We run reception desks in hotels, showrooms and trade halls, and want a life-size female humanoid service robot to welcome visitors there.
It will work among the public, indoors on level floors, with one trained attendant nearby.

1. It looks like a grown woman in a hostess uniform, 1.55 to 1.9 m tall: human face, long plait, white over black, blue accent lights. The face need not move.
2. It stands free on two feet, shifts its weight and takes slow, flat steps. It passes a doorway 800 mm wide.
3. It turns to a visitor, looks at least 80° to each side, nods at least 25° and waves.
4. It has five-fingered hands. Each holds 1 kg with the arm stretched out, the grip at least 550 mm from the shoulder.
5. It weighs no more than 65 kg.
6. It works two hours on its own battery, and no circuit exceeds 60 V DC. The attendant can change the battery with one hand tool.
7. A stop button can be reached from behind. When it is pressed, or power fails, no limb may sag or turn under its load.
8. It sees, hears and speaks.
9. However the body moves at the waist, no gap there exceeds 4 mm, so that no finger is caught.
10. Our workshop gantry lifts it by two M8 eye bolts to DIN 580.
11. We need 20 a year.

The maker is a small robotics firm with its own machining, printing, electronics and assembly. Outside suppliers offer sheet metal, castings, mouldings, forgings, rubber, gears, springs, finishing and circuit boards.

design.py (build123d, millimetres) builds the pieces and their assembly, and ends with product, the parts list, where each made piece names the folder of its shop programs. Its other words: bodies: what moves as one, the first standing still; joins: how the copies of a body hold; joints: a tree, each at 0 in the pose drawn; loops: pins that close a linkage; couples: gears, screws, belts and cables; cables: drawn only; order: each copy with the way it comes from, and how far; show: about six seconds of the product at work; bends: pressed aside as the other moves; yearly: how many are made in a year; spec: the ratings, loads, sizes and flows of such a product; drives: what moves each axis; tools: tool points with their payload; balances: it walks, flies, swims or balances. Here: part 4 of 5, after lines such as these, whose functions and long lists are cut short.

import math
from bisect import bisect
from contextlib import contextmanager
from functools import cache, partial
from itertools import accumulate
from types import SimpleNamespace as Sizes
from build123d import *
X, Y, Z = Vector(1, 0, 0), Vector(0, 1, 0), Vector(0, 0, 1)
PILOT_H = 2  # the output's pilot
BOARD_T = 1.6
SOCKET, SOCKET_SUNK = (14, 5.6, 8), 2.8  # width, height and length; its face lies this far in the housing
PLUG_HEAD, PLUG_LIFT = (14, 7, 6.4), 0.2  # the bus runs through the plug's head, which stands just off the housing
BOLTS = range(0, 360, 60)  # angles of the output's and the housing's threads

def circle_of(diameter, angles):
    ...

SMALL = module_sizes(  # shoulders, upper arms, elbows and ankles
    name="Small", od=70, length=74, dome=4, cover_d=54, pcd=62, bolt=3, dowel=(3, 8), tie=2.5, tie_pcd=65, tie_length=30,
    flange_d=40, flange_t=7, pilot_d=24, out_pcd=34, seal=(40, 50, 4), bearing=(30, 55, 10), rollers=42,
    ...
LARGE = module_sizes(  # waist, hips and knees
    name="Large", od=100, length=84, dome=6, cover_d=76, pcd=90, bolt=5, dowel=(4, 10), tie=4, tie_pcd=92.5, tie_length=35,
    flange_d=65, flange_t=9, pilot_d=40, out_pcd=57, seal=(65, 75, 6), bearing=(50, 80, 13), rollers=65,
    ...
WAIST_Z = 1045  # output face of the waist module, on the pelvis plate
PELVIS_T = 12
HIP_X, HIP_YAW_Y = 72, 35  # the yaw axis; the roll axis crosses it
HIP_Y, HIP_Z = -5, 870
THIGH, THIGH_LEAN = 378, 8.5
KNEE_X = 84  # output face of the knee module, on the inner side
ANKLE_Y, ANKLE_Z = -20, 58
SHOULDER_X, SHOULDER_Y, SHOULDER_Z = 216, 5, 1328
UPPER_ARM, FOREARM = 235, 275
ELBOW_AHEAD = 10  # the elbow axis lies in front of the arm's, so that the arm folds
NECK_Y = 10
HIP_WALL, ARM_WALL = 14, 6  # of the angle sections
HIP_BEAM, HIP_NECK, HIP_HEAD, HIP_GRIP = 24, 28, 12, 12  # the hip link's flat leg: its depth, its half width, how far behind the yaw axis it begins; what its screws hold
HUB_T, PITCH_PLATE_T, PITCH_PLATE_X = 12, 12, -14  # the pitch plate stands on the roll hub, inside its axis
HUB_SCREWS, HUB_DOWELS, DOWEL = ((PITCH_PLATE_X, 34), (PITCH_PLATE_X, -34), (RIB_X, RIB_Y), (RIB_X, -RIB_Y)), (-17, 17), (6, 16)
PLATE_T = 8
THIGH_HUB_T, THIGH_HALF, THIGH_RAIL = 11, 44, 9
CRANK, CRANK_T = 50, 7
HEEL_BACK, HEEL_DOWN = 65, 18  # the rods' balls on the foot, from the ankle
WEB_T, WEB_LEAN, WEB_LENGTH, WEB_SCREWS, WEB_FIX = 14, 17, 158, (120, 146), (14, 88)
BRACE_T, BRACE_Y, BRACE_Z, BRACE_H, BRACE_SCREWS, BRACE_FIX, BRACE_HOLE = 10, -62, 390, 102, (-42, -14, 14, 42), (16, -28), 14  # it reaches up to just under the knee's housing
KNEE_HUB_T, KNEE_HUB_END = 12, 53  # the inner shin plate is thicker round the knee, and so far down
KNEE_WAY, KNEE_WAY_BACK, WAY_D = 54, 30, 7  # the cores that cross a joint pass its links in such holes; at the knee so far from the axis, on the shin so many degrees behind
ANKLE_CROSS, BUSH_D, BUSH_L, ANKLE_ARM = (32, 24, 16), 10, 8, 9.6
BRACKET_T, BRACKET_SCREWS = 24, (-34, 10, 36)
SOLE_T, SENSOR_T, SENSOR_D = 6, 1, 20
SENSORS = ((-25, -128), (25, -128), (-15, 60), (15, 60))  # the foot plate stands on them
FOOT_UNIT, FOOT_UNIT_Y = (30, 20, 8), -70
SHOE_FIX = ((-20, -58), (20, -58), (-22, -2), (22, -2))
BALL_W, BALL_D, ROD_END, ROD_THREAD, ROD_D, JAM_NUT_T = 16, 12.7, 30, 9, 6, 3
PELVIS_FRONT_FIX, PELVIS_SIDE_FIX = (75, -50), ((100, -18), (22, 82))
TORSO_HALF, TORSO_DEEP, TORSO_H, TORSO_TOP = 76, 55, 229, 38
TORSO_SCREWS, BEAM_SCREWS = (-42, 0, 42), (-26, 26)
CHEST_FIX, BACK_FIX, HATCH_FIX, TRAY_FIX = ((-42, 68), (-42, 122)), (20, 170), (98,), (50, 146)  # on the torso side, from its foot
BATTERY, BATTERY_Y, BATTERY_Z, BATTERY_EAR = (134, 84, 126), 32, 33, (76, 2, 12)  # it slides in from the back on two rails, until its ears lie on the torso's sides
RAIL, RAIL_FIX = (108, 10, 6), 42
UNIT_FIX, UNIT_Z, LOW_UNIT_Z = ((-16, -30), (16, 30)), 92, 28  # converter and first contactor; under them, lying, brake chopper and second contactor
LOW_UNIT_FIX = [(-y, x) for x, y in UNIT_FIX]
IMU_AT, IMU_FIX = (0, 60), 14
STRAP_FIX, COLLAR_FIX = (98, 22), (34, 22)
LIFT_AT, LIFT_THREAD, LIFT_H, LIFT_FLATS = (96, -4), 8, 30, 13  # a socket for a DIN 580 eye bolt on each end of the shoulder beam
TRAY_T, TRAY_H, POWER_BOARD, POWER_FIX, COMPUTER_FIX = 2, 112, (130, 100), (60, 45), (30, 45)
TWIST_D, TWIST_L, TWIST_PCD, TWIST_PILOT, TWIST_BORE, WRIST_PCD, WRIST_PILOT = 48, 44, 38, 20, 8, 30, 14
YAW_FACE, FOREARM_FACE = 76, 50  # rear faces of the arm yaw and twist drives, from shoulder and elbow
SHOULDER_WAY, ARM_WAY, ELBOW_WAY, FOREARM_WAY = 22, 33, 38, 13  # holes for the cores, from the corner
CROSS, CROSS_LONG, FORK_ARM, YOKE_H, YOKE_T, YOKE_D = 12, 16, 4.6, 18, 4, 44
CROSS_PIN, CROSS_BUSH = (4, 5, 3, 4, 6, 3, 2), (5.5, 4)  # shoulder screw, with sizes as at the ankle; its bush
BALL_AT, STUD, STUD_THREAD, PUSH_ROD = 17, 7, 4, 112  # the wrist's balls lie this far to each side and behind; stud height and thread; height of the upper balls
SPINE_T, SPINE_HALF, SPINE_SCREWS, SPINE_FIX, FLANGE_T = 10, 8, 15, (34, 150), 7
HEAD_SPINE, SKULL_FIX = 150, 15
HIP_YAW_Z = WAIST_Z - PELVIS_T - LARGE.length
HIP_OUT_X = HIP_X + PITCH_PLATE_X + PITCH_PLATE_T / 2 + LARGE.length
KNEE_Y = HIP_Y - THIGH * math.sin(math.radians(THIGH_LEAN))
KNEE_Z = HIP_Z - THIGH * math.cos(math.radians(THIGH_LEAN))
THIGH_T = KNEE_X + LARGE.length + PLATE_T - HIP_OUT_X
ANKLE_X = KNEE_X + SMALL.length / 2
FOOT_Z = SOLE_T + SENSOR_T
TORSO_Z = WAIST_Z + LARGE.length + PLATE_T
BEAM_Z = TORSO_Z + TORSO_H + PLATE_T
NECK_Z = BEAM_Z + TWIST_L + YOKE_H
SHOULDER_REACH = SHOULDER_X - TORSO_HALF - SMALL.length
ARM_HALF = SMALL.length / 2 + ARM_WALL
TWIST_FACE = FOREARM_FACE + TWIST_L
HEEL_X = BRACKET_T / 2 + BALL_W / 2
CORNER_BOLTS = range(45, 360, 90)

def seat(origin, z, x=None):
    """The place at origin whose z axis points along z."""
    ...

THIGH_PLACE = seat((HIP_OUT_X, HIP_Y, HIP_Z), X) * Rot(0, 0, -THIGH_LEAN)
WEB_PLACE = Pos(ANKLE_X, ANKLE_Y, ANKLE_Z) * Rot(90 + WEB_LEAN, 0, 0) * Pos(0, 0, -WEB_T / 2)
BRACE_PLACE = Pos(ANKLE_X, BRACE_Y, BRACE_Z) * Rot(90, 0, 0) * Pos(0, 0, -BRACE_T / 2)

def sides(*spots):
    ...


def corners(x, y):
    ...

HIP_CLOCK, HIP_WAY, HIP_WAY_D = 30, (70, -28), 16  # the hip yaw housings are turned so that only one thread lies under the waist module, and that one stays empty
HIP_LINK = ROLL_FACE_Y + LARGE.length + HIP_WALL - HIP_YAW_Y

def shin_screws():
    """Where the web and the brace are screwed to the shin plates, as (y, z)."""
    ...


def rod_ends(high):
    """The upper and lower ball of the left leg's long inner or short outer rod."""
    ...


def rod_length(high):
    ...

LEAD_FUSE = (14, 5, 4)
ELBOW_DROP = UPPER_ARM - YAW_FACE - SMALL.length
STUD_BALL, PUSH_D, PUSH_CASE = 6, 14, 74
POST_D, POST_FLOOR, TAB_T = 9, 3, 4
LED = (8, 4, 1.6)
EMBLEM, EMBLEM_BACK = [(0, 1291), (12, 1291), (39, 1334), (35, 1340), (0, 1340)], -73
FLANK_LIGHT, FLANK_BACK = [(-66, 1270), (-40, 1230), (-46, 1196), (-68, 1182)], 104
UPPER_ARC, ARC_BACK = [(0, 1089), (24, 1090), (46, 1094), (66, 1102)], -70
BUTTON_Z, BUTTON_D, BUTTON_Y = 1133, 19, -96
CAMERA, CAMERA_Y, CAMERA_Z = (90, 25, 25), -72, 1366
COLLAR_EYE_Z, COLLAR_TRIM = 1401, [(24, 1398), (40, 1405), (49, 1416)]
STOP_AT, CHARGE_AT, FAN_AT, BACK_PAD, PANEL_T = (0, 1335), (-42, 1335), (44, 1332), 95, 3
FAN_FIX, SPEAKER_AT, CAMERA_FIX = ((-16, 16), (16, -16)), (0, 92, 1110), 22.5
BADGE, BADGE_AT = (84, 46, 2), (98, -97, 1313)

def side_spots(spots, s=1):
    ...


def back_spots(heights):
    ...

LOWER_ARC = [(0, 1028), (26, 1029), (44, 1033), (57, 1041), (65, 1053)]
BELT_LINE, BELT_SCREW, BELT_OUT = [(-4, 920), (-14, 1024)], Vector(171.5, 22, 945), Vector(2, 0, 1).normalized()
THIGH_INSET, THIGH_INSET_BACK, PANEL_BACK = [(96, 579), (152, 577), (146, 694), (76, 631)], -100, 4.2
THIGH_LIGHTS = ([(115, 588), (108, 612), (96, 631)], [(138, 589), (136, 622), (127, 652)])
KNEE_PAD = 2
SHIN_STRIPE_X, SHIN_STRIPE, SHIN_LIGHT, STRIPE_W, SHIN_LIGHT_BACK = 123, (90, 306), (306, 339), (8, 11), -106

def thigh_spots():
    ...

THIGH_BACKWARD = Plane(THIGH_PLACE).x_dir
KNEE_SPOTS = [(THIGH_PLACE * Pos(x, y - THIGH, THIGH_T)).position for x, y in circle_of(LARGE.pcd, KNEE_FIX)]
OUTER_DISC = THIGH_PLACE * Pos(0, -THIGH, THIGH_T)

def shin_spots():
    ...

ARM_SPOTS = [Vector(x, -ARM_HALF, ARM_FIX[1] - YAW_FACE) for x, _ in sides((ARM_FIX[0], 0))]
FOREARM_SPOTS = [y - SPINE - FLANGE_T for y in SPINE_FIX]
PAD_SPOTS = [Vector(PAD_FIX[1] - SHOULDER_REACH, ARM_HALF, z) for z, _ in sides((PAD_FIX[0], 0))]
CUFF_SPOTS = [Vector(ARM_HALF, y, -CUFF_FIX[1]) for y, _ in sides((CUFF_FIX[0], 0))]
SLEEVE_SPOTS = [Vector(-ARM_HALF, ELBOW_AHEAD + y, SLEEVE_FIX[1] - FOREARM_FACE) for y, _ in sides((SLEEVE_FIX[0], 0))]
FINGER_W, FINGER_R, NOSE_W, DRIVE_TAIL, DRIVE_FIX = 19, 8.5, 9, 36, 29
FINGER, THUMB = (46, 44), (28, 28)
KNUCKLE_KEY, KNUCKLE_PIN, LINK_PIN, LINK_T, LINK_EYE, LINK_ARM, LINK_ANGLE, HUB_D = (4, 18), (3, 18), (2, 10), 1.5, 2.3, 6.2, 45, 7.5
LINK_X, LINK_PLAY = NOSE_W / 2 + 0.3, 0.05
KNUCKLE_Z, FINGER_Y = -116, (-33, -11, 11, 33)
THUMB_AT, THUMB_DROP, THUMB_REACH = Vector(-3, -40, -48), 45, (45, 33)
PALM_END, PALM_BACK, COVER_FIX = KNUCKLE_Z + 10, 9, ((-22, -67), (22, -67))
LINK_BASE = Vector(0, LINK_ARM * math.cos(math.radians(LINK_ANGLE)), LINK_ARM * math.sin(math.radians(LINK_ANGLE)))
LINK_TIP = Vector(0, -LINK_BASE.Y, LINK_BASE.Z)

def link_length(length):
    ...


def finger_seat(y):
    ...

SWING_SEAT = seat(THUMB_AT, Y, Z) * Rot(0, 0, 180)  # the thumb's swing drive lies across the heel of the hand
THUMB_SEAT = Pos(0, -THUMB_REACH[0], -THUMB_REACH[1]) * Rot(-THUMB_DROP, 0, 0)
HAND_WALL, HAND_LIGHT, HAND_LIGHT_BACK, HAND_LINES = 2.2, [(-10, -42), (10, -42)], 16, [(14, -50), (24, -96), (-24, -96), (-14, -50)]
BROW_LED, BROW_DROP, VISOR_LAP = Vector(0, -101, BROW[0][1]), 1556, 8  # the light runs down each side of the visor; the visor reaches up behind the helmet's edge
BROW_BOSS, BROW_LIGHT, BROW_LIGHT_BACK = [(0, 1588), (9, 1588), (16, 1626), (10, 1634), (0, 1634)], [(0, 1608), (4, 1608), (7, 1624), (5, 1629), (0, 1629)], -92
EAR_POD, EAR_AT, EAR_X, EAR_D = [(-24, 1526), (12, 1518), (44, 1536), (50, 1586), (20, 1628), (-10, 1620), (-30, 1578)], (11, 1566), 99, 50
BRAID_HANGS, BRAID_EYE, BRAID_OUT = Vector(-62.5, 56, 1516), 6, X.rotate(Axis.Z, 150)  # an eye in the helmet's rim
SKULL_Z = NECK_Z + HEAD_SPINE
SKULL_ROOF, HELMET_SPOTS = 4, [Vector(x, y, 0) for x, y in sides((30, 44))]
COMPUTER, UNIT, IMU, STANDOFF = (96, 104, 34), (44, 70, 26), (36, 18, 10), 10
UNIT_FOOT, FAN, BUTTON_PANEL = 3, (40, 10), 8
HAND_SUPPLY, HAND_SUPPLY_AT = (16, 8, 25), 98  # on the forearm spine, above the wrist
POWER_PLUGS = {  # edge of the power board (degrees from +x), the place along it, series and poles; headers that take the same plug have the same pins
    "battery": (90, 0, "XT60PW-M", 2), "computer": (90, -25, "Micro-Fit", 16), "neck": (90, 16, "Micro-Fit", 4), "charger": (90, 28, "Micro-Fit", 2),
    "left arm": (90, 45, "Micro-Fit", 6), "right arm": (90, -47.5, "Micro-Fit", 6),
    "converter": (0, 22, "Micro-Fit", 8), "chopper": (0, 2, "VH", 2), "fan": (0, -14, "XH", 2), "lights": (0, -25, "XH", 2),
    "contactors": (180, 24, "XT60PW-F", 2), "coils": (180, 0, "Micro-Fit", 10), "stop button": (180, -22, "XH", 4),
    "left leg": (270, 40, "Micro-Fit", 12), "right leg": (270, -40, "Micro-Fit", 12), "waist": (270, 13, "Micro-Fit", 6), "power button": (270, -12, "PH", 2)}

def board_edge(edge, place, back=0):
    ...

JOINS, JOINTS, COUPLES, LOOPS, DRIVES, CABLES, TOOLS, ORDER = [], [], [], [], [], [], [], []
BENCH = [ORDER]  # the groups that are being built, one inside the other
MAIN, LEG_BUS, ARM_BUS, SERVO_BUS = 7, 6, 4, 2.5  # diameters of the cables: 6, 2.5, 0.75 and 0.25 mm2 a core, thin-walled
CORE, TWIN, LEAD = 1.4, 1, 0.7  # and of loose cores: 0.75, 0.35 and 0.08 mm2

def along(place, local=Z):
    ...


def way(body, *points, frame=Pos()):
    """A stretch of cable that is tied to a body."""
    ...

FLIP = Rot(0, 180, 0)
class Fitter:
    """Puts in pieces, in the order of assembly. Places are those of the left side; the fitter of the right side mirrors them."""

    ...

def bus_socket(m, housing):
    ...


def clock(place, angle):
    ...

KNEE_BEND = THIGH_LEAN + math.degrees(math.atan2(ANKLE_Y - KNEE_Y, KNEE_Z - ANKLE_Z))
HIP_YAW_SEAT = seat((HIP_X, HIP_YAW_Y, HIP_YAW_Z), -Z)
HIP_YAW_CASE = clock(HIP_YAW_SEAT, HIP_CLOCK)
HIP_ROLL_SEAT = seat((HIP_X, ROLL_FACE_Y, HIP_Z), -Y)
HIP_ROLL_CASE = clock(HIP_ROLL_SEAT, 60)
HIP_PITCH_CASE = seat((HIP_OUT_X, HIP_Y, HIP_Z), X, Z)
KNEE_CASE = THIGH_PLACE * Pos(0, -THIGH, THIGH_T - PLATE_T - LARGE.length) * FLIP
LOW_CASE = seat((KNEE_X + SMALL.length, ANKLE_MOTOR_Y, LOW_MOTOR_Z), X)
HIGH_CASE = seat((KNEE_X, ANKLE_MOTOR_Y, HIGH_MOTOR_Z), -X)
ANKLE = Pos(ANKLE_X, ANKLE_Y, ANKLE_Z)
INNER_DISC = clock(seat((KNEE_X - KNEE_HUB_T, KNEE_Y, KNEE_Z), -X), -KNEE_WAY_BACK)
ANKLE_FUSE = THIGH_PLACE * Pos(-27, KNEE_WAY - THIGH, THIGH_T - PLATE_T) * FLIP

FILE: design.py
THIGH_FUSE = clock(THIGH_PLACE * Pos(THIGH_RAIL / 2 - THIGH_HALF, 90 - THIGH) * FLIP, 90)
SHIN_FUSE = clock(seat((KNEE_X, -62, 262), X), 90)
LEG_SPEED, ANKLE_SPEED = 140, 180


def hip(f):
    """Near the ends of yaw and roll one leg can meet the other; the controller keeps them apart."""
    f.axis(LARGE, "hip yaw", HIP_YAW_CASE, HIP_YAW_SEAT, "pelvis", "hip fork", -1, (-30, 30), LEG_SPEED)
    f.fit("Hip yaw link", Pos(HIP_X, HIP_YAW_Y + HIP_LINK, HIP_YAW_Z), "hip fork", Z * -30)
    f.output_screws(LARGE, HIP_YAW_SEAT, "hip fork", HIP_GRIP)
    output = clock(HIP_ROLL_SEAT, 90)
    f.axis(LARGE, "hip roll", HIP_ROLL_CASE, output, "hip fork", "hip cross", 1, (-20, 20), LEG_SPEED, Y * -180)
    f.housing_screws(LARGE, HIP_ROLL_CASE, "hip fork", HIP_WALL - LARGE.bolt)
    with f.group("hip cross", Y * -80):
        hub = f.fit("Hip roll hub", clock(HIP_ROLL_SEAT, 90 - 90 * f.s), "hip cross")
        for y in HUB_DOWELS:
            f.pin(DOWEL, HIP_ROLL_SEAT * Pos(PITCH_PLATE_X, y, HUB_T - DOWEL[1] / 2), "hip cross", hub)
        f.fit("Hip pitch plate", seat((HIP_OUT_X - LARGE.length, HIP_Y, HIP_Z), -X, Z), "hip cross", Y * -20)
        f.screws(5, 16, HIP_ROLL_SEAT * Rot(180, 0, 0), HUB_SCREWS, "hip cross", -6, 24)
    f.output_screws(LARGE, output, "hip cross", HUB_T - LARGE.bolt)
    f.axis(LARGE, "hip pitch", HIP_PITCH_CASE, THIGH_PLACE, "hip cross", "thigh", -1, (-20 - THIGH_LEAN, 70 - THIGH_LEAN), LEG_SPEED, X * 100)
    f.housing_screws(LARGE, HIP_PITCH_CASE, "hip cross", PITCH_PLATE_T - LARGE.bolt)
    frame = f.fit("Thigh frame", THIGH_PLACE, "thigh", Z * 30)
    f.output_screws(LARGE, THIGH_PLACE, "thigh", THIGH_HUB_T - LARGE.bolt)
    f.fit("Ankle fuse", ANKLE_FUSE, "thigh", Z * 30, glue=frame)
    f.fit("Lead fuse", THIGH_FUSE, "thigh", Z * 10, glue=frame)
    return frame


def rod_end(f, at, out, rod, body):
    f.fit("Jam nut", seat(at - out * (ROD_END + JAM_NUT_T), out, X - out * out.X), rod, Z * 15)
    f.step([f.put("Rod end eye", seat(at, out, X - out * out.X), rod), f.put("Rod end ball", Pos(at), body)], out * 15)


def foot(f):
    floor = Pos(ANKLE_X, ANKLE_Y, 0)
    plate = f.fit("Foot plate", floor * Pos(0, 0, FOOT_Z), "foot")
    bracket = f.fit("Foot bracket", ANKLE * seat(X * (-f.s * BRACKET_T / 2), X * f.s, Y * f.s), "foot", Y * 20)
    f.screws(4, 12, floor * Rot(180, 0, 0), [(0, -y) for y in BRACKET_SCREWS], "foot", -FOOT_Z - 4)
    f.fit("Foot amplifier", floor * Pos(0, FOOT_UNIT_Y, FOOT_Z + PLATE_T), "foot", Z * 15, glue=plate)
    sensors = [f.fit("Sole sensor", floor * Pos(x, y, SOLE_T), "foot", Z * -10, glue=plate) for x, y in SENSORS]
    sole = f.fit("Sole", floor, "foot", Z * -10)
    JOINS.extend([sole, sensor, "glue"] for sensor in sensors)
    f.fit("Ankle cross", ANKLE, "ankle cross", Z * 30)
    f.pivots("Ankle", ANKLE, Y, ANKLE_CROSS[1], BUSH_L, ANKLE_ARM, "foot", bracket, "ankle cross")
    rods = [(word, *rod_ends(high), X * (-1 if high else 1), piece, rod_length(high)) for word, high, piece in (("outer", False, "Short ankle rod"), ("inner", True, "Long ankle rod"))]
    for word, upper, lower, out, piece, length in rods:
        line = (upper - lower).normalized()
        with f.group(f"{word} rod", out * 20):
            f.fit(piece, seat((upper + lower - line * length) / 2, line, X - line * line.X), f"{word} rod")
            rod_end(f, lower, -line, f"{word} rod", "foot")
        f.screws(5, 25, seat(lower, out), [(0, 0)], "foot", BALL_W / 2)
    f.fit("Shoe", floor, "foot", Z * 300)
    f.screws(3, 10, floor, SHOE_FIX, "foot", FOOT_Z + PLATE_T + TAB_T)
    for word, upper, lower, *_ in rods:
        rod_end(f, upper, line := (upper - lower).normalized(), f"{word} rod", f"{word} crank")
        f.joint(f"{word} rod end", f"{word} crank", f"{word} rod", upper, line, (-60, 60), "ball")  # it turns freely about its bolt and tilts 23 across it
        f.loop(f"{word} rod", "foot", lower)


def shin(f):
    inner, outer = (seat((x, KNEE_Y, KNEE_Z), X) for x in (KNEE_X - PLATE_T, KNEE_X + SMALL.length))
    cranks = [seat(case.position, along(case), along(case).cross(-Y)) for case in (LOW_CASE, HIGH_CASE)]
    plate = f.fit("Inner shin plate", inner, "shin")
    f.fit("Lead fuse", SHIN_FUSE, "shin", Z * 10, glue=plate)
    motors = [f.module(SMALL, "outer crank", LOW_CASE, cranks[0], "shin", "outer crank", X * 30)]
    f.housing_screws(SMALL, LOW_CASE, "shin", PLATE_T - SMALL.bolt)
    web = f.fit("Shin web", WEB_PLACE, "shin", X * 80)
    f.fit("Shin brace", BRACE_PLACE, "shin", X * 80)
    f.screws(5, 12, inner * Rot(180, 0, 0), [(x, -y) for x, y in shin_screws()], "shin", -5)
    with f.group("upper ankle drive", X * 90):
        f.fit("Outer shin plate", outer, "shin")
        motors.append(f.module(SMALL, "inner crank", HIGH_CASE, cranks[1], "shin", "inner crank", X * -30))
        f.housing_screws(SMALL, HIGH_CASE, "shin", PLATE_T - SMALL.bolt)
    f.screws(5, 12, outer, shin_screws(), "shin", PLATE_T - 5)
    for word, crank in zip(("outer crank", "inner crank"), cranks):
        f.fit("Ankle crank", crank, word, Z * 20)
        f.output_screws(SMALL, crank, word, CRANK_T - SMALL.bolt)
        f.joint(word, "shin", word, crank.position, X, (-50, 50))  # the rods bound it
    with f.group("foot", Z * -300):
        foot(f)
    f.pivots("Ankle", ANKLE, X, ANKLE_CROSS[0], BUSH_L, ANKLE_ARM, "shin", web, "ankle cross")
    for word, crank in zip(("outer crank", "inner crank"), cranks):
        f.screws(5, 30, crank, [(0, CRANK)], word, CRANK_T)
        f.fit("Nut", crank * Pos(0, CRANK, -BALL_W) * FLIP, word, Z * 12)
    f.joint("ankle pitch", "shin", "ankle cross", ANKLE.position, -X, (-30, 30))
    f.joint("ankle roll", "ankle cross", "foot", ANKLE.position, Y, (-15, 15))
    # Both motors work on both axes, and each axis is listed with one of them
    for word, other, motor, lever in (("ankle pitch", "ankle roll", motors[0], HEEL_BACK), ("ankle roll", "ankle pitch", motors[1], HEEL_X)):
        f.drive(word, motor, *(int(1.9 * torque * lever / CRANK) for torque in (SMALL.rated, SMALL.peak)), ANKLE_SPEED, True, other)
    return plate


def leg_shells(f, frame, plate):
    f.fit("Inner knee disc", INNER_DISC, "shin", Z * 10, glue=plate)  # both discs on adhesive tape, so that they peel off the screws
    f.fit("Outer knee disc", OUTER_DISC, "thigh", Z * 10, glue=frame)
    with f.group("knee cover", Y * -80):
        f.fit("Knee cover", Pos(), "thigh", Y * 60, glue=f.fit("Knee plate", Pos(), "thigh"))
    f.screws_at(8, KNEE_SPOTS, X, "thigh", KNEE_PAD)
    on_web, on_brace = shin_spots()
    with f.group("shin shell", Y * -130):
        shell = f.fit("Shin shell", Pos(), "shin")
        f.inserts(on_web, along(WEB_PLACE), "shin", shell)
        f.inserts(on_brace, -Y, "shin", shell)
        f.fit("Shin stripe", Pos(), "shin", Y * 110, glue=shell)
        f.light("Shin light", "shin", shell, -Y, (SHIN_STRIPE_X, SHIN_LIGHT_BACK, sum(SHIN_LIGHT) / 2), Y * 110)
    f.screws_at(18, on_web, -along(WEB_PLACE), "shin", WEB_T)
    f.screws_at(14, on_brace, Y, "shin", BRACE_T)
    at_front, at_back = thigh_spots()
    with f.group("thigh shell", Y * -200):
        shell = f.fit("Thigh shell", Pos(), "thigh")
        f.inserts(at_front, X, "thigh", shell)
        f.fit("Thigh top cover", Pos(), "thigh", Y * 160, glue=shell)
        inset = f.fit("Thigh inset", Pos(), "thigh", Y * 170, glue=shell)
        for piece, path in zip(("Inner thigh light", "Outer thigh light"), THIGH_LIGHTS):
            f.light(piece, "thigh", inset, -Y, (path[1][0], THIGH_INSET_BACK, path[1][1]), Y * 170)
    f.screws_at(30, at_front, -X, "thigh", THIGH_T - 3)
    f.fit("Thigh back shell", Pos(), "thigh", Y * 120)
    f.screws_at(10, at_back, THIGH_BACKWARD, "thigh", POST_FLOOR)
    f.fit("Hip plate", Pos(), "thigh", X * 40, glue=shell)


def leg(f):
    with f.group("leg", Z * -30):
        frame = hip(f)
        output = seat((KNEE_X, KNEE_Y, KNEE_Z), -X)
        f.axis(LARGE, "knee", KNEE_CASE, output, "thigh", "shin", -1, (-KNEE_BEND, 100 - KNEE_BEND), LEG_SPEED, X * -110)
        f.housing_screws(LARGE, KNEE_CASE, "thigh", PLATE_T - LARGE.bolt)
        with f.group("lower leg", X * -120):
            plate = shin(f)
        f.output_screws(LARGE, output, "shin", KNEE_HUB_T - LARGE.bolt)
        leg_shells(f, frame, plate)
    f.housing_screws(LARGE, HIP_YAW_CASE, "pelvis", PELVIS_T - LARGE.bolt, [a for a in BOLTS if a != 90 - HIP_CLOCK])


def pelvis_covers(f, limbs):
    with f.group("pelvis front", Y * -150):
        front = f.fit("Pelvis front cover", Pos(), "pelvis")
        f.fit("Belt buckle", Pos(), "pelvis", Y * -30, glue=front)
        f.light("Lower belly light", "pelvis", front, -Y, (0, ARC_BACK, LOWER_ARC[0][1]), Y * 120)
        flaps = [side.fit("Hip flap", Pos(), "pelvis", Y * 130, glue=front) for side in limbs]
    f.screws(3, 10, Pos(), sides(PELVIS_FRONT_FIX), "pelvis", WAIST_Z + TAB_T)
    for side, flap in zip(limbs, flaps):
        with side.group("hip cover", X * 220):
            cover = side.fit("Hip cover", Pos(), "pelvis", glue=flap)
            side.inserts([BELT_SCREW - BELT_OUT], -BELT_OUT, "pelvis", cover)
        side.screws(3, 10, Pos(), PELVIS_SIDE_FIX, "pelvis", WAIST_Z + TAB_T)
        side.fit("Belt plate", Pos(), "pelvis", X * 120, glue=cover)
        side.screws_at(6, [BELT_SCREW], BELT_OUT, "pelvis", 1.5)


# ---------------------------------------------------------------- cardan of wrists and neck
PUSH_NEWTONS, PUSH_PEAK, WRIST_SPAN = 90, 150, (-30, 30)


def cardan_pivots(f, kit, axis, body, fork, cross_body):
    f.pivots("Wrist", kit, axis, CROSS if axis.X else CROSS_LONG, CROSS_BUSH[1], FORK_ARM, body, fork, cross_body)


def push_actuators(f, kit, words, spine, yoke, speed):
    """Two actuators behind the cardan: together they nod it, against each other they tilt it. Each axis is listed with one of them."""
    for s, word, other in ((1, *words), (-1, *words[::-1])):
        upper, lower, case, rod = Vector(s * BALL_AT, SPINE_T / 2 + STUD, PUSH_ROD), Vector(s * BALL_AT, BALL_AT, 0), f"{word} actuator", f"{word} rod"
        line = (upper - lower).normalized()
        by = [f.put("Push actuator case", kit * seat(upper, line), case), f.put("Push actuator rod", kit * seat(lower, line), rod)]
        f.step(by + [f.put("Push actuator stud", kit * seat(at, Y), body) for at, body in ((upper, spine), (lower, yoke))], along(kit, Y * 30))
        f.joint(f"{word} ball", spine, case, (kit * Pos(upper)).position, along(kit, line), (-15, 15), "ball")
        f.joint(f"{word} stroke", case, rod, (kit * Pos(lower)).position, along(kit, line), (-18, 18), "slide")
        f.loop(rod, yoke, (kit * Pos(lower)).position)
        f.drive(word, by, *(round(2 * force * BALL_AT / 1000) for force in (PUSH_NEWTONS, PUSH_PEAK)), speed, False, other)


# ---------------------------------------------------------------- arms
POSE = {"left": Sizes(pitch=6, roll=12, yaw=-12, elbow=24, twist=4, curl=38, swing=40, thumb=12),
        "right": Sizes(pitch=53, roll=0, yaw=0, elbow=54, twist=15, curl=74, swing=30, thumb=0)}
SHOULDER_CASE = clock(seat((TORSO_HALF + SMALL.length, SHOULDER_Y, SHOULDER_Z), X), 180)


def arm_frames(side):
    pose, a = POSE[side], Sizes()
    a.shoulder = Pos(SHOULDER_X, SHOULDER_Y, SHOULDER_Z) * Rot(-pose.pitch, 0, 0)
    a.upper = a.shoulder * Rot(0, -pose.roll, 0)
    a.lower = a.upper * Pos(0, 0, -YAW_FACE - SMALL.length) * Rot(0, 0, pose.yaw)
    a.elbow_axis = a.lower * Pos(0, -ELBOW_AHEAD, -ELBOW_DROP)
    a.elbow = a.elbow_axis * Rot(-pose.elbow, 0, 0)
    a.forearm = a.elbow * Pos(0, ELBOW_AHEAD, -TWIST_FACE) * Rot(0, 0, -pose.twist)
    a.hand = a.forearm * Pos(0, 0, TWIST_FACE - FOREARM)
    a.roll_case = a.shoulder * seat(Y * (-SMALL.length / 2), -Y, Z)
    a.yaw_case = clock(a.upper * seat(Z * (-YAW_FACE - SMALL.length), -Z, Y), 60)
    a.elbow_case = a.elbow_axis * seat(X * (-SMALL.length / 2), -X, -Y)
    a.twist_case = a.elbow * seat((0, ELBOW_AHEAD, -TWIST_FACE), -Z)
    return a


def tip_angle(length, curl):
    """How far the crossed link turns the fingertip on its segment."""
    reach = (Rot(curl, 0, 0) * Pos(0, 0, -length)).position - LINK_BASE
    corner = math.acos((LINK_ARM ** 2 + reach.length ** 2 - link_length(length) ** 2) / (2 * LINK_ARM * reach.length))
    return math.degrees(math.atan2(-reach.Z, -reach.Y) + corner - math.atan2(LINK_TIP.Z, LINK_TIP.Y)) - curl


def link_angle(length, curl):
    """How far the link stands off the straight finger."""
    run = (Rot(curl, 0, 0) * Pos(0, 0, -length) * Rot(tip_angle(length, curl), 0, 0) * Pos(LINK_TIP)).position - LINK_BASE
    return math.degrees(math.atan2(run.Y, -run.Z))


def finger_drive(f, word, place, turned, on, moves, span):
    by = [f.put("Finger drive case", place, on), f.put("Finger drive hub", turned * seat((0, 0, 0), X), moves)]
    f.step(by)
    f.joint(word, on, moves, place.position, along(place, X), span)
    f.drive(word, by, 0.6, 1, 90)
    return by


def finger(f, word, place, on, pieces, length, curl, most):
    """Drive, segment, tip and link; a right hand has the same pieces, so its links lie on the other side."""
    out, near, far, bar = X * f.s, f"{word} segment", f"{word} tip", f"{word} link"
    segment = place * Rot(curl, 0, 0)
    tip = segment * Pos(0, 0, -length) * Rot(tip_angle(length, curl), 0, 0)
    sunk = LINK_PIN[1] - LINK_T  # how far a link pin lies under the link
    ends = [(frame * Pos(at + out * (LINK_X - sunk))).position for frame, at in ((place, LINK_BASE), (tip, LINK_TIP))]
    side = along(place, out)
    with f.group(word, along(place, Z * -60)):
        case, hub = finger_drive(f, word, place, segment, on, near, (-curl, most - curl))
        f.pin(LINK_PIN, seat(ends[0], side, along(place)), on, case)
        f.fit(pieces[2], seat(ends[0] + side * sunk, side, (ends[1] - ends[0]) * f.s), bar, Z * 5)
        with f.group(far, side * -25):
            f.pin(LINK_PIN, seat(ends[1], side, along(place)), far, f.fit(pieces[1], tip, far))
        channel = f.fit(pieces[0], segment, near, Y * -40)
        f.key(segment * seat((0, 0, 0), X), near, channel, hub)
        f.pin(KNUCKLE_PIN, segment * seat((-KNUCKLE_PIN[1] / 2, 0, -length), X), near, channel, join="press")
    f.screws(3, 6, place * seat((0, FINGER_R + 2, DRIVE_FIX), Y), [(0, 0)], on)
    for name, angle, body, moves, at in (("middle", tip_angle, near, far, tip.position), ("link pin", link_angle, on, bar, ends[0])):
        f.joint(f"{word} {name}", body, moves, at, along(place, X), [round(angle(length, end) - angle(length, curl) + spare) for end, spare in ((0, -3), (most, 3))])
    f.loop(bar, far, ends[1], along(place, X))


FINGERS = ("index", "middle", "ring", "little")


def hand(f, frame, pose):
    kit = clock(frame, -90)
    palm = f.fit("Palm", frame, "hand")
    f.inserts([Vector(x, y, -YOKE_H) for x, y in circle_of(WRIST_PCD, CORNER_BOLTS)], -Z, "hand", palm, frame)
    for word, y in zip(FINGERS, FINGER_Y):
        finger(f, f"{word} finger", frame * finger_seat(y), "hand", ("Finger segment", "Fingertip", "Finger link"), FINGER[0], pose.curl, 90)
    base, swing = clock(frame * Pos(THUMB_AT), -pose.swing), frame * SWING_SEAT
    with f.group("thumb base", along(swing, Z * -60)):
        _, hub = finger_drive(f, "thumb swing", swing, swing * Rot(pose.swing, 0, 0), "hand", "thumb base", (-pose.swing, 90 - pose.swing))
        fork = f.fit("Thumb base", base, "thumb base", Y * -30)
        f.key(base, "thumb base", fork, hub)
        finger(f, "thumb", base * THUMB_SEAT, "thumb base", ("Thumb segment", "Thumb tip", "Thumb link"), THUMB[0], pose.thumb, 60)
    f.screws(3, 6, swing * seat((0, FINGER_R + 2, DRIVE_FIX), Y), [(0, 0)], "hand")
    spots = [Vector(PALM_BACK, y, z) for y, z in COVER_FIX]
    with f.group("hand cover", along(frame, X * 30)):
        f.inserts(spots, X, "hand", cover := f.fit("Hand cover", frame, "hand"), frame)
        f.light("Hand light", "hand", cover, X, (HAND_LIGHT_BACK, 0, HAND_LIGHT[0][1]), X * -20, frame=frame)
    f.screws_at(10, spots, -X, "hand", 6, frame)
    yoke = f.fit("Wrist yoke", kit, "hand", Z * 20)
    f.fit("Wrist cable bush", kit * Pos(0, 0, YOKE_T - YOKE_H), "hand", Z * 25, glue=yoke)
    f.screws(3, 10, kit, circle_of(WRIST_PCD, CORNER_BOLTS), "hand", YOKE_T - YOKE_H)
    f.fit("Wrist cross", kit, "wrist cross", Z * 15)
    cardan_pivots(f, kit, Y, "hand", yoke, "wrist cross")
    TOOLS.append({"on": palm, "at": f.numbers((frame * Pos(-35, 0, KNUCKLE_Z)).position), "payload_kg": 1})


def forearm(f, a, pose):
    kit = clock(a.hand, -90)
    flange = clock(a.forearm, -90) * FLIP
    with f.group("forearm spine", along(flange, Z * 30)):
        f.fit("Wrist cable bush", flange * Pos(0, 0, FLANGE_T), "forearm", Z * 10, glue=f.fit("Forearm flange", flange, "forearm"))
        spine = f.fit("Forearm spine", kit * seat(Y * (SPINE_T / 2), -Y), "forearm", Y * -20)
        f.screws(3, 10, flange * FLIP, sides((SPINE_SCREWS, 0)), "forearm", -3)
    f.screws(3, 14, flange, circle_of(WRIST_PCD, CORNER_BOLTS), "forearm", FLANGE_T)
    f.fit("Hand supply", kit * Pos(0, -SPINE_T / 2, HAND_SUPPLY_AT), "forearm", Y * -15, glue=spine)
    with f.group("hand", along(kit, Z * -30)):
        hand(f, a.hand, pose)
    cardan_pivots(f, kit, X, "forearm", spine, "wrist cross")
    f.joint("wrist flexion", "forearm", "wrist cross", kit.position, along(kit, -X), WRIST_SPAN)
    f.joint("wrist deviation", "wrist cross", "hand", kit.position, along(kit, Y), WRIST_SPAN)
    push_actuators(f, kit, ("wrist flexion", "wrist deviation"), "forearm", "hand", 150)
    covers, halves = clock(a.forearm, 90 - 90 * f.s), []
    ends = [(piece, X * s * f.s, Z * z) for piece, s, z in zip(("Outer forearm cover", "Inner forearm cover"), (1, -1), sorted(FOREARM_SPOTS, reverse=True))]
    for piece, out, level in ends:
        with f.group(piece.lower(), along(covers, out * 45)):
            halves.append(f.fit(piece, covers, "forearm"))
            f.inserts([level + out * (SPINE_T / 2)], out, "forearm", halves[-1], covers)
    for _, out, level in ends:
        f.screws_at(18, [level + out * (SPINE_T / 2)], -out, "forearm", SPINE_T + POST_FLOOR, covers)
    for angle in (0, 180):
        f.fit("Forearm inset", clock(a.forearm, angle), "forearm", Y * 20, glue=halves[0])


def arm(f):
    pose, a, half = POSE[f.side], arm_frames(f.side), SMALL.length / 2
    f.fit("Shoulder link", a.shoulder * seat((-SHOULDER_REACH, ARM_HALF, 0), -X, Z), "shoulder", Z * -20)
    f.output_screws(SMALL, shoulder_output(a), "shoulder", ARM_WALL)
    output = a.upper * seat(Y * -half, -Y)
    f.axis(SMALL, "shoulder roll", a.roll_case, output, "shoulder", "upper arm", 1, (-pose.roll, 100 - pose.roll), 90, along(a.shoulder, Y * -30))
    f.housing_screws(SMALL, a.roll_case, "shoulder", ARM_WALL - SMALL.bolt)
    yaw_output = a.lower * seat((0, 0, 0), -Z, Y)
    with f.group("upper arm", along(a.upper, Y * -100)):
        f.fit("Upper arm link", a.upper * seat((0, -ARM_HALF, -YAW_FACE), -Z), "upper arm")
        f.axis(SMALL, "arm yaw", a.yaw_case, yaw_output, "upper arm", "lower arm", -1, (-90 - pose.yaw, 90 - pose.yaw), 120, along(a.upper, Z * -20))
        f.housing_screws(SMALL, a.yaw_case, "upper arm", ARM_WALL)
    f.output_screws(SMALL, output, "upper arm", ARM_WALL - SMALL.bolt)
    with f.group("elbow cuff", along(a.lower, Z * -20)):
        f.fit("Elbow link", a.lower * seat(X * ARM_HALF, Z, -Y), "lower arm")
        f.fit("Elbow cuff", a.lower, "lower arm", Z * 60)
        f.screws_at(8, CUFF_SPOTS, X, "lower arm", POST_FLOOR, a.lower)
    f.output_screws(SMALL, yaw_output, "lower arm", ARM_WALL)
    output = a.elbow * seat(X * -half, -X)
    f.axis(SMALL, "elbow", a.elbow_case, output, "lower arm", "elbow", 1, (-pose.elbow, 120 - pose.elbow), 120, along(a.lower, X * -100))
    f.housing_screws(SMALL, a.elbow_case, "lower arm", ARM_WALL - SMALL.bolt, sideways=[X * 70])
    disc = a.elbow_axis * seat(X * ARM_HALF, X)
    ring = f.fit("Elbow ring", disc, "lower arm", Z * 15, glue=f"{f.side.title()} elbow link-1")  # on adhesive tape, so that it peels off the screws
    f.fit("Elbow cap", disc * Pos(0, 0, 5), "lower arm", Z * 10, glue=ring)
    with f.group("elbow", along(a.elbow, X * -6), along(a.elbow, Z * -90)):
        f.fit("Forearm link", a.elbow * seat((-ARM_HALF, ELBOW_AHEAD, -FOREARM_FACE), -Z, -Y), "elbow")
        f.twist("forearm twist", a.twist_case, a.forearm * FLIP, "elbow", "forearm", 150, pose.twist, along(a.elbow, Z * -20))
        f.screws(3, 12, a.twist_case * FLIP, circle_of(TWIST_PCD, CORNER_BOLTS), "elbow", TWIST_L + ARM_WALL)
    f.output_screws(SMALL, output, "elbow", ARM_WALL - SMALL.bolt)
    f.fit("Elbow sleeve", a.elbow, "elbow", Z * -130)
    f.screws_at(8, SLEEVE_SPOTS, -X, "elbow", POST_FLOOR, a.elbow)
    forearm(f, a, pose)
    with f.group("arm shell", along(a.upper, Y * -70)):
        f.inserts(ARM_SPOTS, -Y, "upper arm", f.fit("Arm front shell", a.upper, "upper arm"), a.upper)
    f.fit("Arm back shell", a.upper, "upper arm", Y * 100)
    f.screws_at(14, ARM_SPOTS, Y, "upper arm", ARM_WALL + POST_FLOOR, a.upper)
    f.fit("Shoulder cap", a.shoulder, "shoulder", Z * 100)
    f.screws_at(8, PAD_SPOTS, Y, "shoulder", POST_FLOOR, a.shoulder)


def shoulder_output(a):
    return a.shoulder * seat(X * -SHOULDER_REACH, X, Z)


# ---------------------------------------------------------------- torso and head
WAIST_SEAT = seat((0, 0, WAIST_Z), -Z)
SIDE_SEAT = seat((TORSO_HALF - PLATE_T, SHOULDER_Y, TORSO_Z), X)
FRONT_TRAY = seat((0, SHOULDER_Y - TORSO_DEEP, TORSO_Z + sum(TRAY_FIX) / 2), -Y)
NECK_CASE, NECK = Pos(0, NECK_Y, BEAM_Z + TWIST_L), Pos(0, NECK_Y, NECK_Z)


def waist(f):
    """It goes on before the legs, while its output screws can be reached from below."""
    f.joint("waist", "pelvis", "torso", WAIST_SEAT.position, Z, (-45, 45))
    f.drive("waist", f.module(LARGE, "waist", WAIST_SEAT, WAIST_SEAT, "torso", "pelvis", Z * 20), LARGE.rated, LARGE.peak, 60, True)
    f.output_screws(LARGE, WAIST_SEAT, "pelvis", PELVIS_T - LARGE.bolt)


def torso_cage(f, limbs):
    base = Pos(0, 0, TORSO_Z - PLATE_T)
    with f.group("torso cage", Z * 30):
        f.fit("Torso base", base, "torso")
        f.fit("Posture sensor", clock(Pos(*IMU_AT, TORSO_Z), 90), "torso", Z * 20)
        f.screws(3, 8, Pos(*IMU_AT, TORSO_Z), sides((IMU_FIX, 0)), "torso", UNIT_FOOT)
        for side, units in zip(limbs, (("Converter", "Brake chopper"), ("Contactor", "Contactor"))):
            pitch, rail = POSE[side.side].pitch, SIDE_SEAT * Pos(0, BATTERY_Z - RAIL[1] / 2) * FLIP
            with side.group("torso side", X * 30):
                side.fit("Torso side", SIDE_SEAT, "torso")
                side.axis(SMALL, "shoulder pitch", SHOULDER_CASE, shoulder_output(arm_frames(side.side)), "torso", "shoulder", -1, (-45 - pitch, 150 - pitch), 90, X * 20)
                side.housing_screws(SMALL, SHOULDER_CASE, "torso", PLATE_T - SMALL.bolt)
                for unit, z, angle, spots in zip(units, (UNIT_Z, LOW_UNIT_Z), (0, 90), (UNIT_FIX, LOW_UNIT_FIX)):
                    side.fit(unit, clock(SIDE_SEAT * Pos(0, z, PLATE_T), angle), "torso", Z * 20)
                    side.screws(3, 8, SIDE_SEAT * Pos(0, z, PLATE_T), [(side.s * x, y) for x, y in spots], "torso", UNIT_FOOT)
                side.fit("Battery rail", rail, "torso", Z * 10)
                side.screws(3, 10, rail, sides((RAIL_FIX, 0)), "torso", RAIL[2] - 3)
            side.screws(4, 16, base * FLIP, [(PLATE_T / 2 - TORSO_HALF, SHOULDER_Y + y) for y in TORSO_SCREWS], "torso")
    f.housing_screws(LARGE, WAIST_SEAT, "torso", PLATE_T - LARGE.bolt)
    with f.group("shoulder beam", Z * 20):
        f.fit("Shoulder beam", Pos(0, 0, BEAM_Z - PLATE_T), "torso")
        f.twist("neck yaw", NECK_CASE, NECK_CASE, "torso", "neck", 90, 0, Z * 20)
        f.screws(3, 14, NECK_CASE * FLIP, circle_of(TWIST_PCD, CORNER_BOLTS), "torso", TWIST_L + PLATE_T)
        f.step([f.put("Lifting socket", Pos(x, y, BEAM_Z), "torso") for x, y in sides(LIFT_AT)], Z * 12)
    f.screws(4, 16, Pos(0, SHOULDER_Y, BEAM_Z), sides(*[(TORSO_HALF - PLATE_T / 2, y) for y in BEAM_SCREWS]), "torso", -4)


def electrics(f):
    with f.group("electronics", Y * -45):
        f.fit("Electronics tray", FRONT_TRAY, "torso")
        f.fit("Computer", FRONT_TRAY * FLIP, "torso", Z * 15)
        f.screws(3, 8, FRONT_TRAY, corners(*COMPUTER_FIX), "torso", TRAY_T)
        f.step([f.put("Standoff", FRONT_TRAY * Pos(x, y, TRAY_T), "torso") for x, y in corners(*POWER_FIX)], Y * -15)
        f.screws(3, 6, FRONT_TRAY * FLIP, corners(*POWER_FIX), "torso")
        f.fit("Power board", FRONT_TRAY * Pos(0, 0, TRAY_T + STANDOFF), "torso", Z * 15)
        f.screws(3, 6, FRONT_TRAY, corners(*POWER_FIX), "torso", TRAY_T + STANDOFF + BOARD_T)
    f.screws(3, 8, FRONT_TRAY, corners(TORSO_HALF - PLATE_T / 2, (TRAY_FIX[1] - TRAY_FIX[0]) / 2), "torso", TRAY_T)


def panel_part(f, piece, nut, place, panel):
    f.fit(piece, place, "torso", Z * 40)
    f.fit(nut, place * Pos(0, 0, -panel), "torso", Z * -30)


def torso_shells(f, limbs):
    with f.group("collar", Z * 70):
        collar = f.fit("Collar", Pos(), "torso")
        f.fit("Depth camera", Pos(0, CAMERA_Y + 1, CAMERA_Z), "torso", Y * -30)
        f.screws_at(6, [(x, CAMERA_Y + CAMERA[2], CAMERA_Z) for x in (CAMERA_FIX, -CAMERA_FIX)], Y, "torso", 2)
        f.fit("Microphone", seat((0, -55, COLLAR_EYE_Z), -Y), "torso", Z * 10, glue=collar)
        for side in limbs:
            side.fit("Collar trim", Pos(), "torso", Y * -30, glue=collar)
    f.screws(3, 10, Pos(), sides(COLLAR_FIX), "torso", BEAM_Z + TAB_T)
    with f.group("chest", Y * -130):
        chest = f.fit("Chest shell", Pos(), "torso")
        f.light("Chest light", "torso", chest, -Y, (0, EMBLEM_BACK, 1320), Y * 110)
        for side in limbs:
            side.light("Flank light", "torso", chest, X, (FLANK_BACK, *FLANK_LIGHT[1]), X * -70, Y * 90)
        f.fit("Name badge", seat(BADGE_AT, -Y), "torso", Z * 10, glue=chest)
        belly = f.fit("Front belly cover", Pos(), "torso", Y * 130, glue=chest)
        f.light("Upper belly light", "torso", belly, -Y, (0, ARC_BACK, UPPER_ARC[0][1]), Y * 110)
        panel_part(f, "Power button", "Button nut", seat((0, BUTTON_Y, BUTTON_Z), -Y), BUTTON_PANEL)
    with f.group("back", Y * 130):
        back = f.fit("Back shell", Pos(), "torso")
        belly = f.fit("Back belly cover", Pos(), "torso", Y * -130, glue=back)
        f.fit("Loudspeaker", seat(SPEAKER_AT, Y), "torso", Z * -15, glue=belly)
        for piece, nut, (x, z) in (("Stop button", "Button nut", STOP_AT), ("Charging socket", "Socket nut", CHARGE_AT)):
            panel_part(f, piece, nut, seat((x, BACK_PAD + PANEL_T, z), Y), PANEL_T)
        spots = [Vector(FAN_AT[0] + x, BACK_PAD, FAN_AT[1] + z) for x, z in FAN_FIX]
        f.inserts(spots, Y, "torso", back)
        f.fit("Fan", seat((FAN_AT[0], BACK_PAD, FAN_AT[1]), -Y), "torso", Z * 15)
        f.screws_at(14, spots, -Y, "torso", FAN[1])
    f.screws_at(10, back_spots(BACK_FIX), Y, "torso", POST_FLOOR)
    f.fit("Battery", Pos(0, BATTERY_Y, TORSO_Z + BATTERY_Z), "torso", Y * 130)
    f.screws_at(8, back_spots(TRAY_FIX), Y, "torso", BATTERY_EAR[1])
    f.fit("Service hatch", Pos(), "torso", Y * 70)
    f.screws_at(10, back_spots(HATCH_FIX), Y, "torso", POST_FLOOR)
    for side in limbs:
        side.screws_at(8, side_spots(CHEST_FIX), X, "torso", POST_FLOOR)
        side.fit("Shoulder plate", Pos(), "torso", Z * 70)
        side.screws(3, 10, Pos(), [STRAP_FIX], "torso", BEAM_Z + POST_FLOOR)
        side.fit("Hole plug", Pos(*LIFT_AT, BEAM_Z + LIFT_H), "torso", Z * 12)


def head(f, limbs):
    yoke = f.fit("Wrist yoke", NECK, "neck", Z * 20)
    f.fit("Wrist cable bush", NECK * Pos(0, 0, YOKE_T - YOKE_H), "neck", Z * 25, glue=yoke)
    f.screws(3, 10, NECK, circle_of(WRIST_PCD, CORNER_BOLTS), "neck", YOKE_T - YOKE_H)
    f.fit("Wrist cross", NECK, "neck cross", Z * 15)
    cardan_pivots(f, NECK, Y, "neck", yoke, "neck cross")
    spine = f.fit("Head spine", NECK * seat(Y * (SPINE_T / 2), -Y), "head", Y * 20)
    cardan_pivots(f, NECK, X, "head", spine, "neck cross")
    f.joint("neck roll", "neck", "neck cross", NECK.position, Y, WRIST_SPAN)
    f.joint("neck pitch", "neck cross", "head", NECK.position, X, WRIST_SPAN)
    push_actuators(f, NECK, ("neck pitch", "neck roll"), "head", "neck", 90)
    spots = [at + Z * (SKULL_Z + 24) for at in HELMET_SPOTS]
    with f.group("skull", Z * 180):
        f.inserts(spots, -Z, "head", skull := f.fit("Skull", Pos(), "head"))
        f.fit("Face skin", Pos(), "head", Z * -200, press=skull)  # rolled on, and held by its own stretch
    f.screws(3, 10, Pos(0, NECK_Y), sides((SKULL_FIX, 0)), "head", SKULL_Z + SKULL_ROOF)
    with f.group("helmet", Z * 130):
        helmet = f.fit("Helmet", Pos(), "head")
        visor = f.fit("Visor", Pos(), "head", Z * -110, glue=helmet)
        brow = f.fit("Brow light", Pos(), "head", Y * -90, glue=visor)
        f.fit("LED module", seat(BROW_LED, Y), "head", Z * 6, glue=brow)
        f.light("Forehead light", "head", helmet, -Y, (0, BROW_LIGHT_BACK, 1620), Y * 40, Z * -140)
        for side in limbs:
            side.fit("Ear disc", seat((EAR_X - 3, *EAR_AT), X), "head", Z * 10, glue=helmet)
    f.screws_at(8, spots, Z, "head", POST_FLOOR)
    BENCH[-1].append({"put": [f.put("Braid", Pos(), "braid")], "in_place": "tied"})
    f.joint("braid", "head", "braid", BRAID_HANGS, Z, kind="ball", slack=True)


middle, limbs = Fitter(), (Fitter("left"), Fitter("right"))
middle.fit("Pelvis plate", Pos(0, 0, WAIST_Z - PELVIS_T), "pelvis")
waist(middle)
for side in limbs:
    leg(side)
pelvis_covers(middle, limbs)
torso_cage(middle, limbs)
electrics(middle)
torso_shells(middle, limbs)
for side in limbs:
    arm(side)
head(middle, limbs)

# ---------------------------------------------------------------- harness
def plug(body, m, housing, end, leaving=False):
    """One end of a module's plug, where the bus arrives or leaves."""
    place = bus_socket(m, housing) * Pos(end * PLUG_HEAD[0] / 2, 0, SOCKET_SUNK + PLUG_LIFT + PLUG_HEAD[2] / 2)
    return [(body, place.position, along(place, X * (end if leaving else -end)))]


def fuse(body, place, end, leaving=False):
    mouth = place * Pos(end * LEAD_FUSE[0] / 2, 0, LEAD_FUSE[2] / 2)
    return [(body, mouth.position, along(place, X * (end if leaving else -end)))]


def straight(body, *points, frame=Pos()):
    """Through a hole or along a groove."""
    spots = [at for _, at, _ in way(body, *points, frame=frame)]
    return [(body, at, spots[-1] - spots[0]) for at in spots]


def bore(fixed, moving, housing, length, aside=(0, 0)):
    """Through a hollow drive, from its back to its output; here the cable only twists."""
    return [(body, (housing * Pos(*aside, z)).position, along(housing)) for body, z in ((fixed, -length), (moving, PILOT_H))]


def outlet(name):
    """A plug at the edge of the power board."""
    edge, place, *_ = POWER_PLUGS[name]
    mouth = FRONT_TRAY * Pos(*board_edge(edge, place), TRAY_T + STANDOFF + BOARD_T + 1)
    return [("torso", mouth.position, along(FRONT_TRAY, Vector(*circle_of(2, [edge])[0])))]


def led(body, at, out, frame=Pos()):
    return way(body, Vector(at) - out * LED[2], frame=frame)


def leg_harness(f):
    back, floor = LARGE.length + LARGE.dome, Pos(ANKLE_X, ANKLE_Y, 0)
    f.cable(LEG_BUS, outlet("left leg"), way("torso", (34, -55, 1166), (19, -30, 1159), (7, -8, 1152)), bore("torso", "pelvis", WAIST_SEAT, back, (3.4, 0)),
            way("pelvis", (9.5, 0, 1029.5), (24, -1.5, 1024)), plug("pelvis", LARGE, HIP_YAW_CASE, -1))
    f.cable(LEG_BUS, plug("pelvis", LARGE, HIP_YAW_CASE, 1, True), way("pelvis", (66, -24, 1030), (70, -27, 1046), (71, -15, 1062), (72, 18, 1060)), bore("pelvis", "hip fork", HIP_YAW_CASE, back),
            way("hip fork", (67, 35.5, 934), (52, 39, 928.5), (33, 45, 930), (26, 70, 926), (36, 112, 921), (35.5, 129, 914)), plug("hip fork", LARGE, HIP_ROLL_CASE, 1))
    # The long, bowed run beside the roll axis takes up its 20 degrees
    f.cable(LEG_BUS, plug("hip fork", LARGE, HIP_ROLL_CASE, -1, True), way("hip fork", (15, 127, 876), (13, 108, 868)),
            way("hip cross", (20, 14, 862), (28, -22, 838), (48, -48, 828), (68, -58, 840)), plug("hip cross", LARGE, HIP_PITCH_CASE, -1))
    f.cable(LEG_BUS, plug("hip cross", LARGE, HIP_PITCH_CASE, 1, True), way("hip cross", (69, -58, 893), (54, -52, 904), (37, -40, 899), (31, -23, 885), (40, -8, 873)),
            bore("hip cross", "thigh", HIP_PITCH_CASE, back), way("thigh", (170, -8, 861), (181, -12, 823), (172, -17, 789), (143, -25, 740)),  # through the frame's top window, clear of the hip cover
            way("thigh", (138, -36, 660), (137, -14, 600), (135, 0, 568), (143, -6, 547), (155, -26, 544)), plug("thigh", LARGE, KNEE_CASE, -1))
    feed = plug("thigh", LARGE, KNEE_CASE, 1, True)
    f.twin(CORE, feed, way("thigh", (-30, KNEE_WAY, -21), (-41, KNEE_WAY, -21), (-46, KNEE_WAY, -15.8), (-41, KNEE_WAY, -10.5), frame=OUTER_DISC), fuse("thigh", ANKLE_FUSE, 1), aside=along(OUTER_DISC, Y))
    # Below the fuse the bus is loose cores, which cross the knee in its hollow shaft
    f.twin(CORE, fuse("thigh", ANKLE_FUSE, -1, True), way("thigh", (-6, KNEE_WAY, -10.4), (-0.5, KNEE_WAY, -6), (0, KNEE_WAY - 0.5, -1), frame=OUTER_DISC),
           straight("thigh", (0, KNEE_WAY - 5, 2.4), (0, 6, 2.8), frame=OUTER_DISC), bore("thigh", "shin", KNEE_CASE, back),
           way("shin", (0, 1, -4), frame=INNER_DISC), straight("shin", (0, 8, 1.6), (0, KNEE_WAY - 5, 1.8), frame=INNER_DISC), straight("shin", (0, KNEE_WAY, -3), (0, KNEE_WAY, -KNEE_HUB_T), frame=INNER_DISC),
           way("shin", (93, -33, 441), (108, -40, 400), (134, -49, 340), (146, -61, 304), (148, -55, 276), (148, -40, 263)), plug("shin", SMALL, HIGH_CASE, -1), aside=along(OUTER_DISC, Y))
    f.twin(CORE, plug("shin", SMALL, HIGH_CASE, 1, True), way("shin", (144, -6, 261), (121, -2, 257.5), (98, -6, 254)), plug("shin", SMALL, LOW_CASE, 1), aside=Z)
    f.twin(CORE, feed, way("thigh", (152, -76, 552), (146, -88, 565)), fuse("thigh", THIGH_FUSE, -1))
    for path in THIGH_LIGHTS:
        f.twin(LEAD, fuse("thigh", THIGH_FUSE, 1, True), way("thigh", (140, -86, 608), (path[1][0], -88, path[1][1] - 2)), led("thigh", (path[1][0], THIGH_INSET_BACK, path[1][1]), -Y))
    f.twin(CORE, plug("shin", SMALL, LOW_CASE, -1, True), way("shin", (91, -44, 248), (87, -57, 247)), fuse("shin", SHIN_FUSE, -1))
    lead = fuse("shin", SHIN_FUSE, 1, True) + way("shin", (92, -68, 278))
    f.twin(LEAD, lead, way("shin", (116, -92, 310)), led("shin", (SHIN_STRIPE_X, SHIN_LIGHT_BACK, sum(SHIN_LIGHT) / 2), -Y))
    # A loop in front of the ankle is left free, and is 25 longer than its ends stand apart
    f.twin(LEAD, lead, way("shin", (108, -78, 268), (121, -79, 205), (121, -60, 142), (121, -47, 104), (104, -50, 90)), way("foot", (103, -58, 68), (126, -58, 50), (124, -69, 32)),
           way("foot", (0, FOOT_UNIT_Y + FOOT_UNIT[1] / 2, FOOT_Z + PLATE_T + 4), frame=floor))
    for x, y in SENSORS:
        s, gap = math.copysign(1, x), SOLE_T + SENSOR_T / 2
        run = [(x - s * SENSOR_D / 2, y, gap), (s * 9, y + 4, gap)] if y < 0 else [(x, y - SENSOR_D / 2, gap), (s * 18, -98, gap), (s * 13, -108, gap), (s * 7, -106, gap)]
        f.twin(LEAD, way("foot", *run, (s * (4 if y < 0 else 6), -96, FOOT_Z + 6), (s * (4 if y < 0 else 8), FOOT_UNIT_Y - FOOT_UNIT[1] / 2, FOOT_Z + PLATE_T + 4), frame=floor), aside=Y if y < 0 else X)


def push_leads(f, kit, words, spine, split):
    for s, word in zip((1, -1), words):
        f.twin(LEAD, split, way(spine, (s * 14, -5, PUSH_ROD - 36), frame=kit), way(f"{word} actuator", (s * BALL_AT, BALL_AT - PUSH_D / 2 - 4, PUSH_ROD - 28), frame=kit))


def cardan_way(kit, spine, cross, yoke):
    """From the spine to the yoke's bore. The cores pass each of the two axes, so their length stays the same."""
    return (way(spine, (8, -9, 44), (16, -4, 14), (17, -1, 2), frame=kit) + way(cross, (15, -8, -3), (9, -16, 0), frame=kit)
            + way(yoke, (0, -19, 1), (-7, -16, -1), (-8, -8, -6), (-4, -3, -11), frame=kit))


def arm_harness(f):
    """The bus is loose cores from the shoulder on, and crosses every joint in its hollow shaft."""
    a, back = arm_frames(f.side), SMALL.length + SMALL.dome
    kit, skin, way_x = clock(a.hand, -90), ARM_HALF + 1.6, SHOULDER_WAY - SHOULDER_REACH
    f.cable(ARM_BUS, outlet("left arm"), way("torso", (52, -63, 1299), (72, -57, 1302), (85, -38, 1293)), plug("torso", SMALL, SHOULDER_CASE, 1))
    f.twin(CORE, plug("torso", SMALL, SHOULDER_CASE, -1, True), way("torso", (86, 40, 1294), (83, 58, 1314), (72, 64, 1323), (61, 52, 1327), (58, 16, 1328), (63, 6, 1328)), bore("torso", "shoulder", SHOULDER_CASE, back),
           way("shoulder", (-56, 3, 0), (-54, 14, -6), (-49, 23, -14), (-41, 27, -14), frame=a.shoulder), plug("shoulder", SMALL, a.roll_case, -1))
    f.twin(CORE, plug("shoulder", SMALL, a.roll_case, 1, True), way("shoulder", (-41, 27, 13), (-47, 27, 13), (-49, 29, 6), (-46, 33, 1), frame=a.shoulder),
           straight("shoulder", (way_x, 38, 0), (way_x, 40, 0), frame=a.shoulder), straight("shoulder", (way_x + 5, skin + 0.8, 0), (-5, skin + 1.4, 0), frame=a.shoulder), bore("shoulder", "upper arm", a.roll_case, back),
           straight("upper arm", (0, -skin - 0.4, -6), (0, -skin - 0.4, ARM_WAY - YAW_FACE + 5), frame=a.upper), straight("upper arm", (0, -40, ARM_WAY - YAW_FACE), (0, -38, ARM_WAY - YAW_FACE), frame=a.upper),
           way("upper arm", (0, -32, -49), (4, -30, -61), (22, -24, -65), (33, -22, -72), (32, -25, -82), frame=a.upper), plug("upper arm", SMALL, a.yaw_case, 1), aside=along(a.shoulder, Y))
    f.twin(CORE, plug("upper arm", SMALL, a.yaw_case, -1, True), way("upper arm", (0, -39, -86), (-19, -35, -84), (-30, -28, -74), (-22, -21, -64), (-4, -4, -63), frame=a.upper),
           bore("upper arm", "lower arm", a.yaw_case, back), way("lower arm", (3, 1, -16), (14, 8, -34), (25, 6, -45), frame=a.lower), plug("lower arm", SMALL, a.elbow_case, -1))
    way_z, groove = FOREARM_WAY - FOREARM_FACE, -ARM_HALF - 1.3
    tap, hub = way("elbow", (-26, ELBOW_AHEAD, way_z - 2), frame=a.elbow), way("hand", (5, 1, -74), frame=a.hand)
    feed, split = (way("forearm", (0, -(SPINE_T + HAND_SUPPLY[1]) / 2, HAND_SUPPLY_AT + z), frame=kit) for z in (HAND_SUPPLY[2], 0))
    f.twin(CORE, plug("lower arm", SMALL, a.elbow_case, 1, True), way("lower arm", (26, -23, -44), (24, -22, -37), (28, -13, -36), frame=a.lower),
           straight("lower arm", (37, -ELBOW_AHEAD, -ELBOW_WAY), (40, -ELBOW_AHEAD, -ELBOW_WAY), frame=a.lower), straight("lower arm", (skin, 0, ELBOW_DROP - ELBOW_WAY - 5), (skin + 1, 0, 5), frame=a.elbow_axis),
           bore("lower arm", "elbow", a.elbow_case, back), straight("elbow", (groove, 2, -5), (groove, 8, -17), frame=a.elbow), straight("elbow", (groove, ELBOW_AHEAD, -24), (groove, ELBOW_AHEAD, way_z + 5), frame=a.elbow),
           straight("elbow", (-39.5, ELBOW_AHEAD, way_z), (-37, ELBOW_AHEAD, way_z), frame=a.elbow), tap, aside=along(a.lower, X))
    f.twin(CORE, tap, way("elbow", (-5, ELBOW_AHEAD, -40), frame=a.elbow), bore("elbow", "forearm", a.twist_case, TWIST_L + 2), way("forearm", (2, -4, 165), (8, -9, 150), (2, -9, 133), frame=kit), feed, aside=along(a.elbow, Y))
    f.twin(CORE, tap, way("elbow", (-12, ELBOW_AHEAD, -41), (3 - TWIST_PILOT / 2, ELBOW_AHEAD, 2 - FOREARM_FACE), frame=a.elbow), aside=along(a.elbow, Y))
    f.twin(TWIN, split, way("forearm", (2, -9, 84), frame=kit), cardan_way(kit, "forearm", "wrist cross", "hand"), way("hand", (0, 0, -22), (0, 3, -36), frame=a.hand), hub)
    push_leads(f, kit, ("wrist flexion", "wrist deviation"), "forearm", split)
    for y in FINGER_Y:
        f.twin(LEAD, hub, way("hand", (5, 0.3 * y, -75), (5, 0.85 * y, -77), (4, y, KNUCKLE_Z + DRIVE_TAIL), frame=a.hand))
    f.twin(LEAD, hub, way("hand", (10, 0, -63), (11, 0, -50), frame=a.hand), led("hand", (HAND_LIGHT_BACK, 0, HAND_LIGHT[0][1]), X, a.hand))
    f.twin(LEAD, hub, way("hand", (-2, 5, -51), frame=a.hand), way("hand", (0, 0, DRIVE_TAIL), frame=a.hand * SWING_SEAT))
    base = clock(a.hand * Pos(THUMB_AT), -POSE[f.side].swing)
    f.twin(LEAD, hub, way("hand", (11, -5, -61), (12, -30, -54), (7, -48, -49), frame=a.hand), way("thumb base", (1, -12, 0), frame=base), way("thumb base", (0, 0, DRIVE_TAIL), frame=base * THUMB_SEAT))
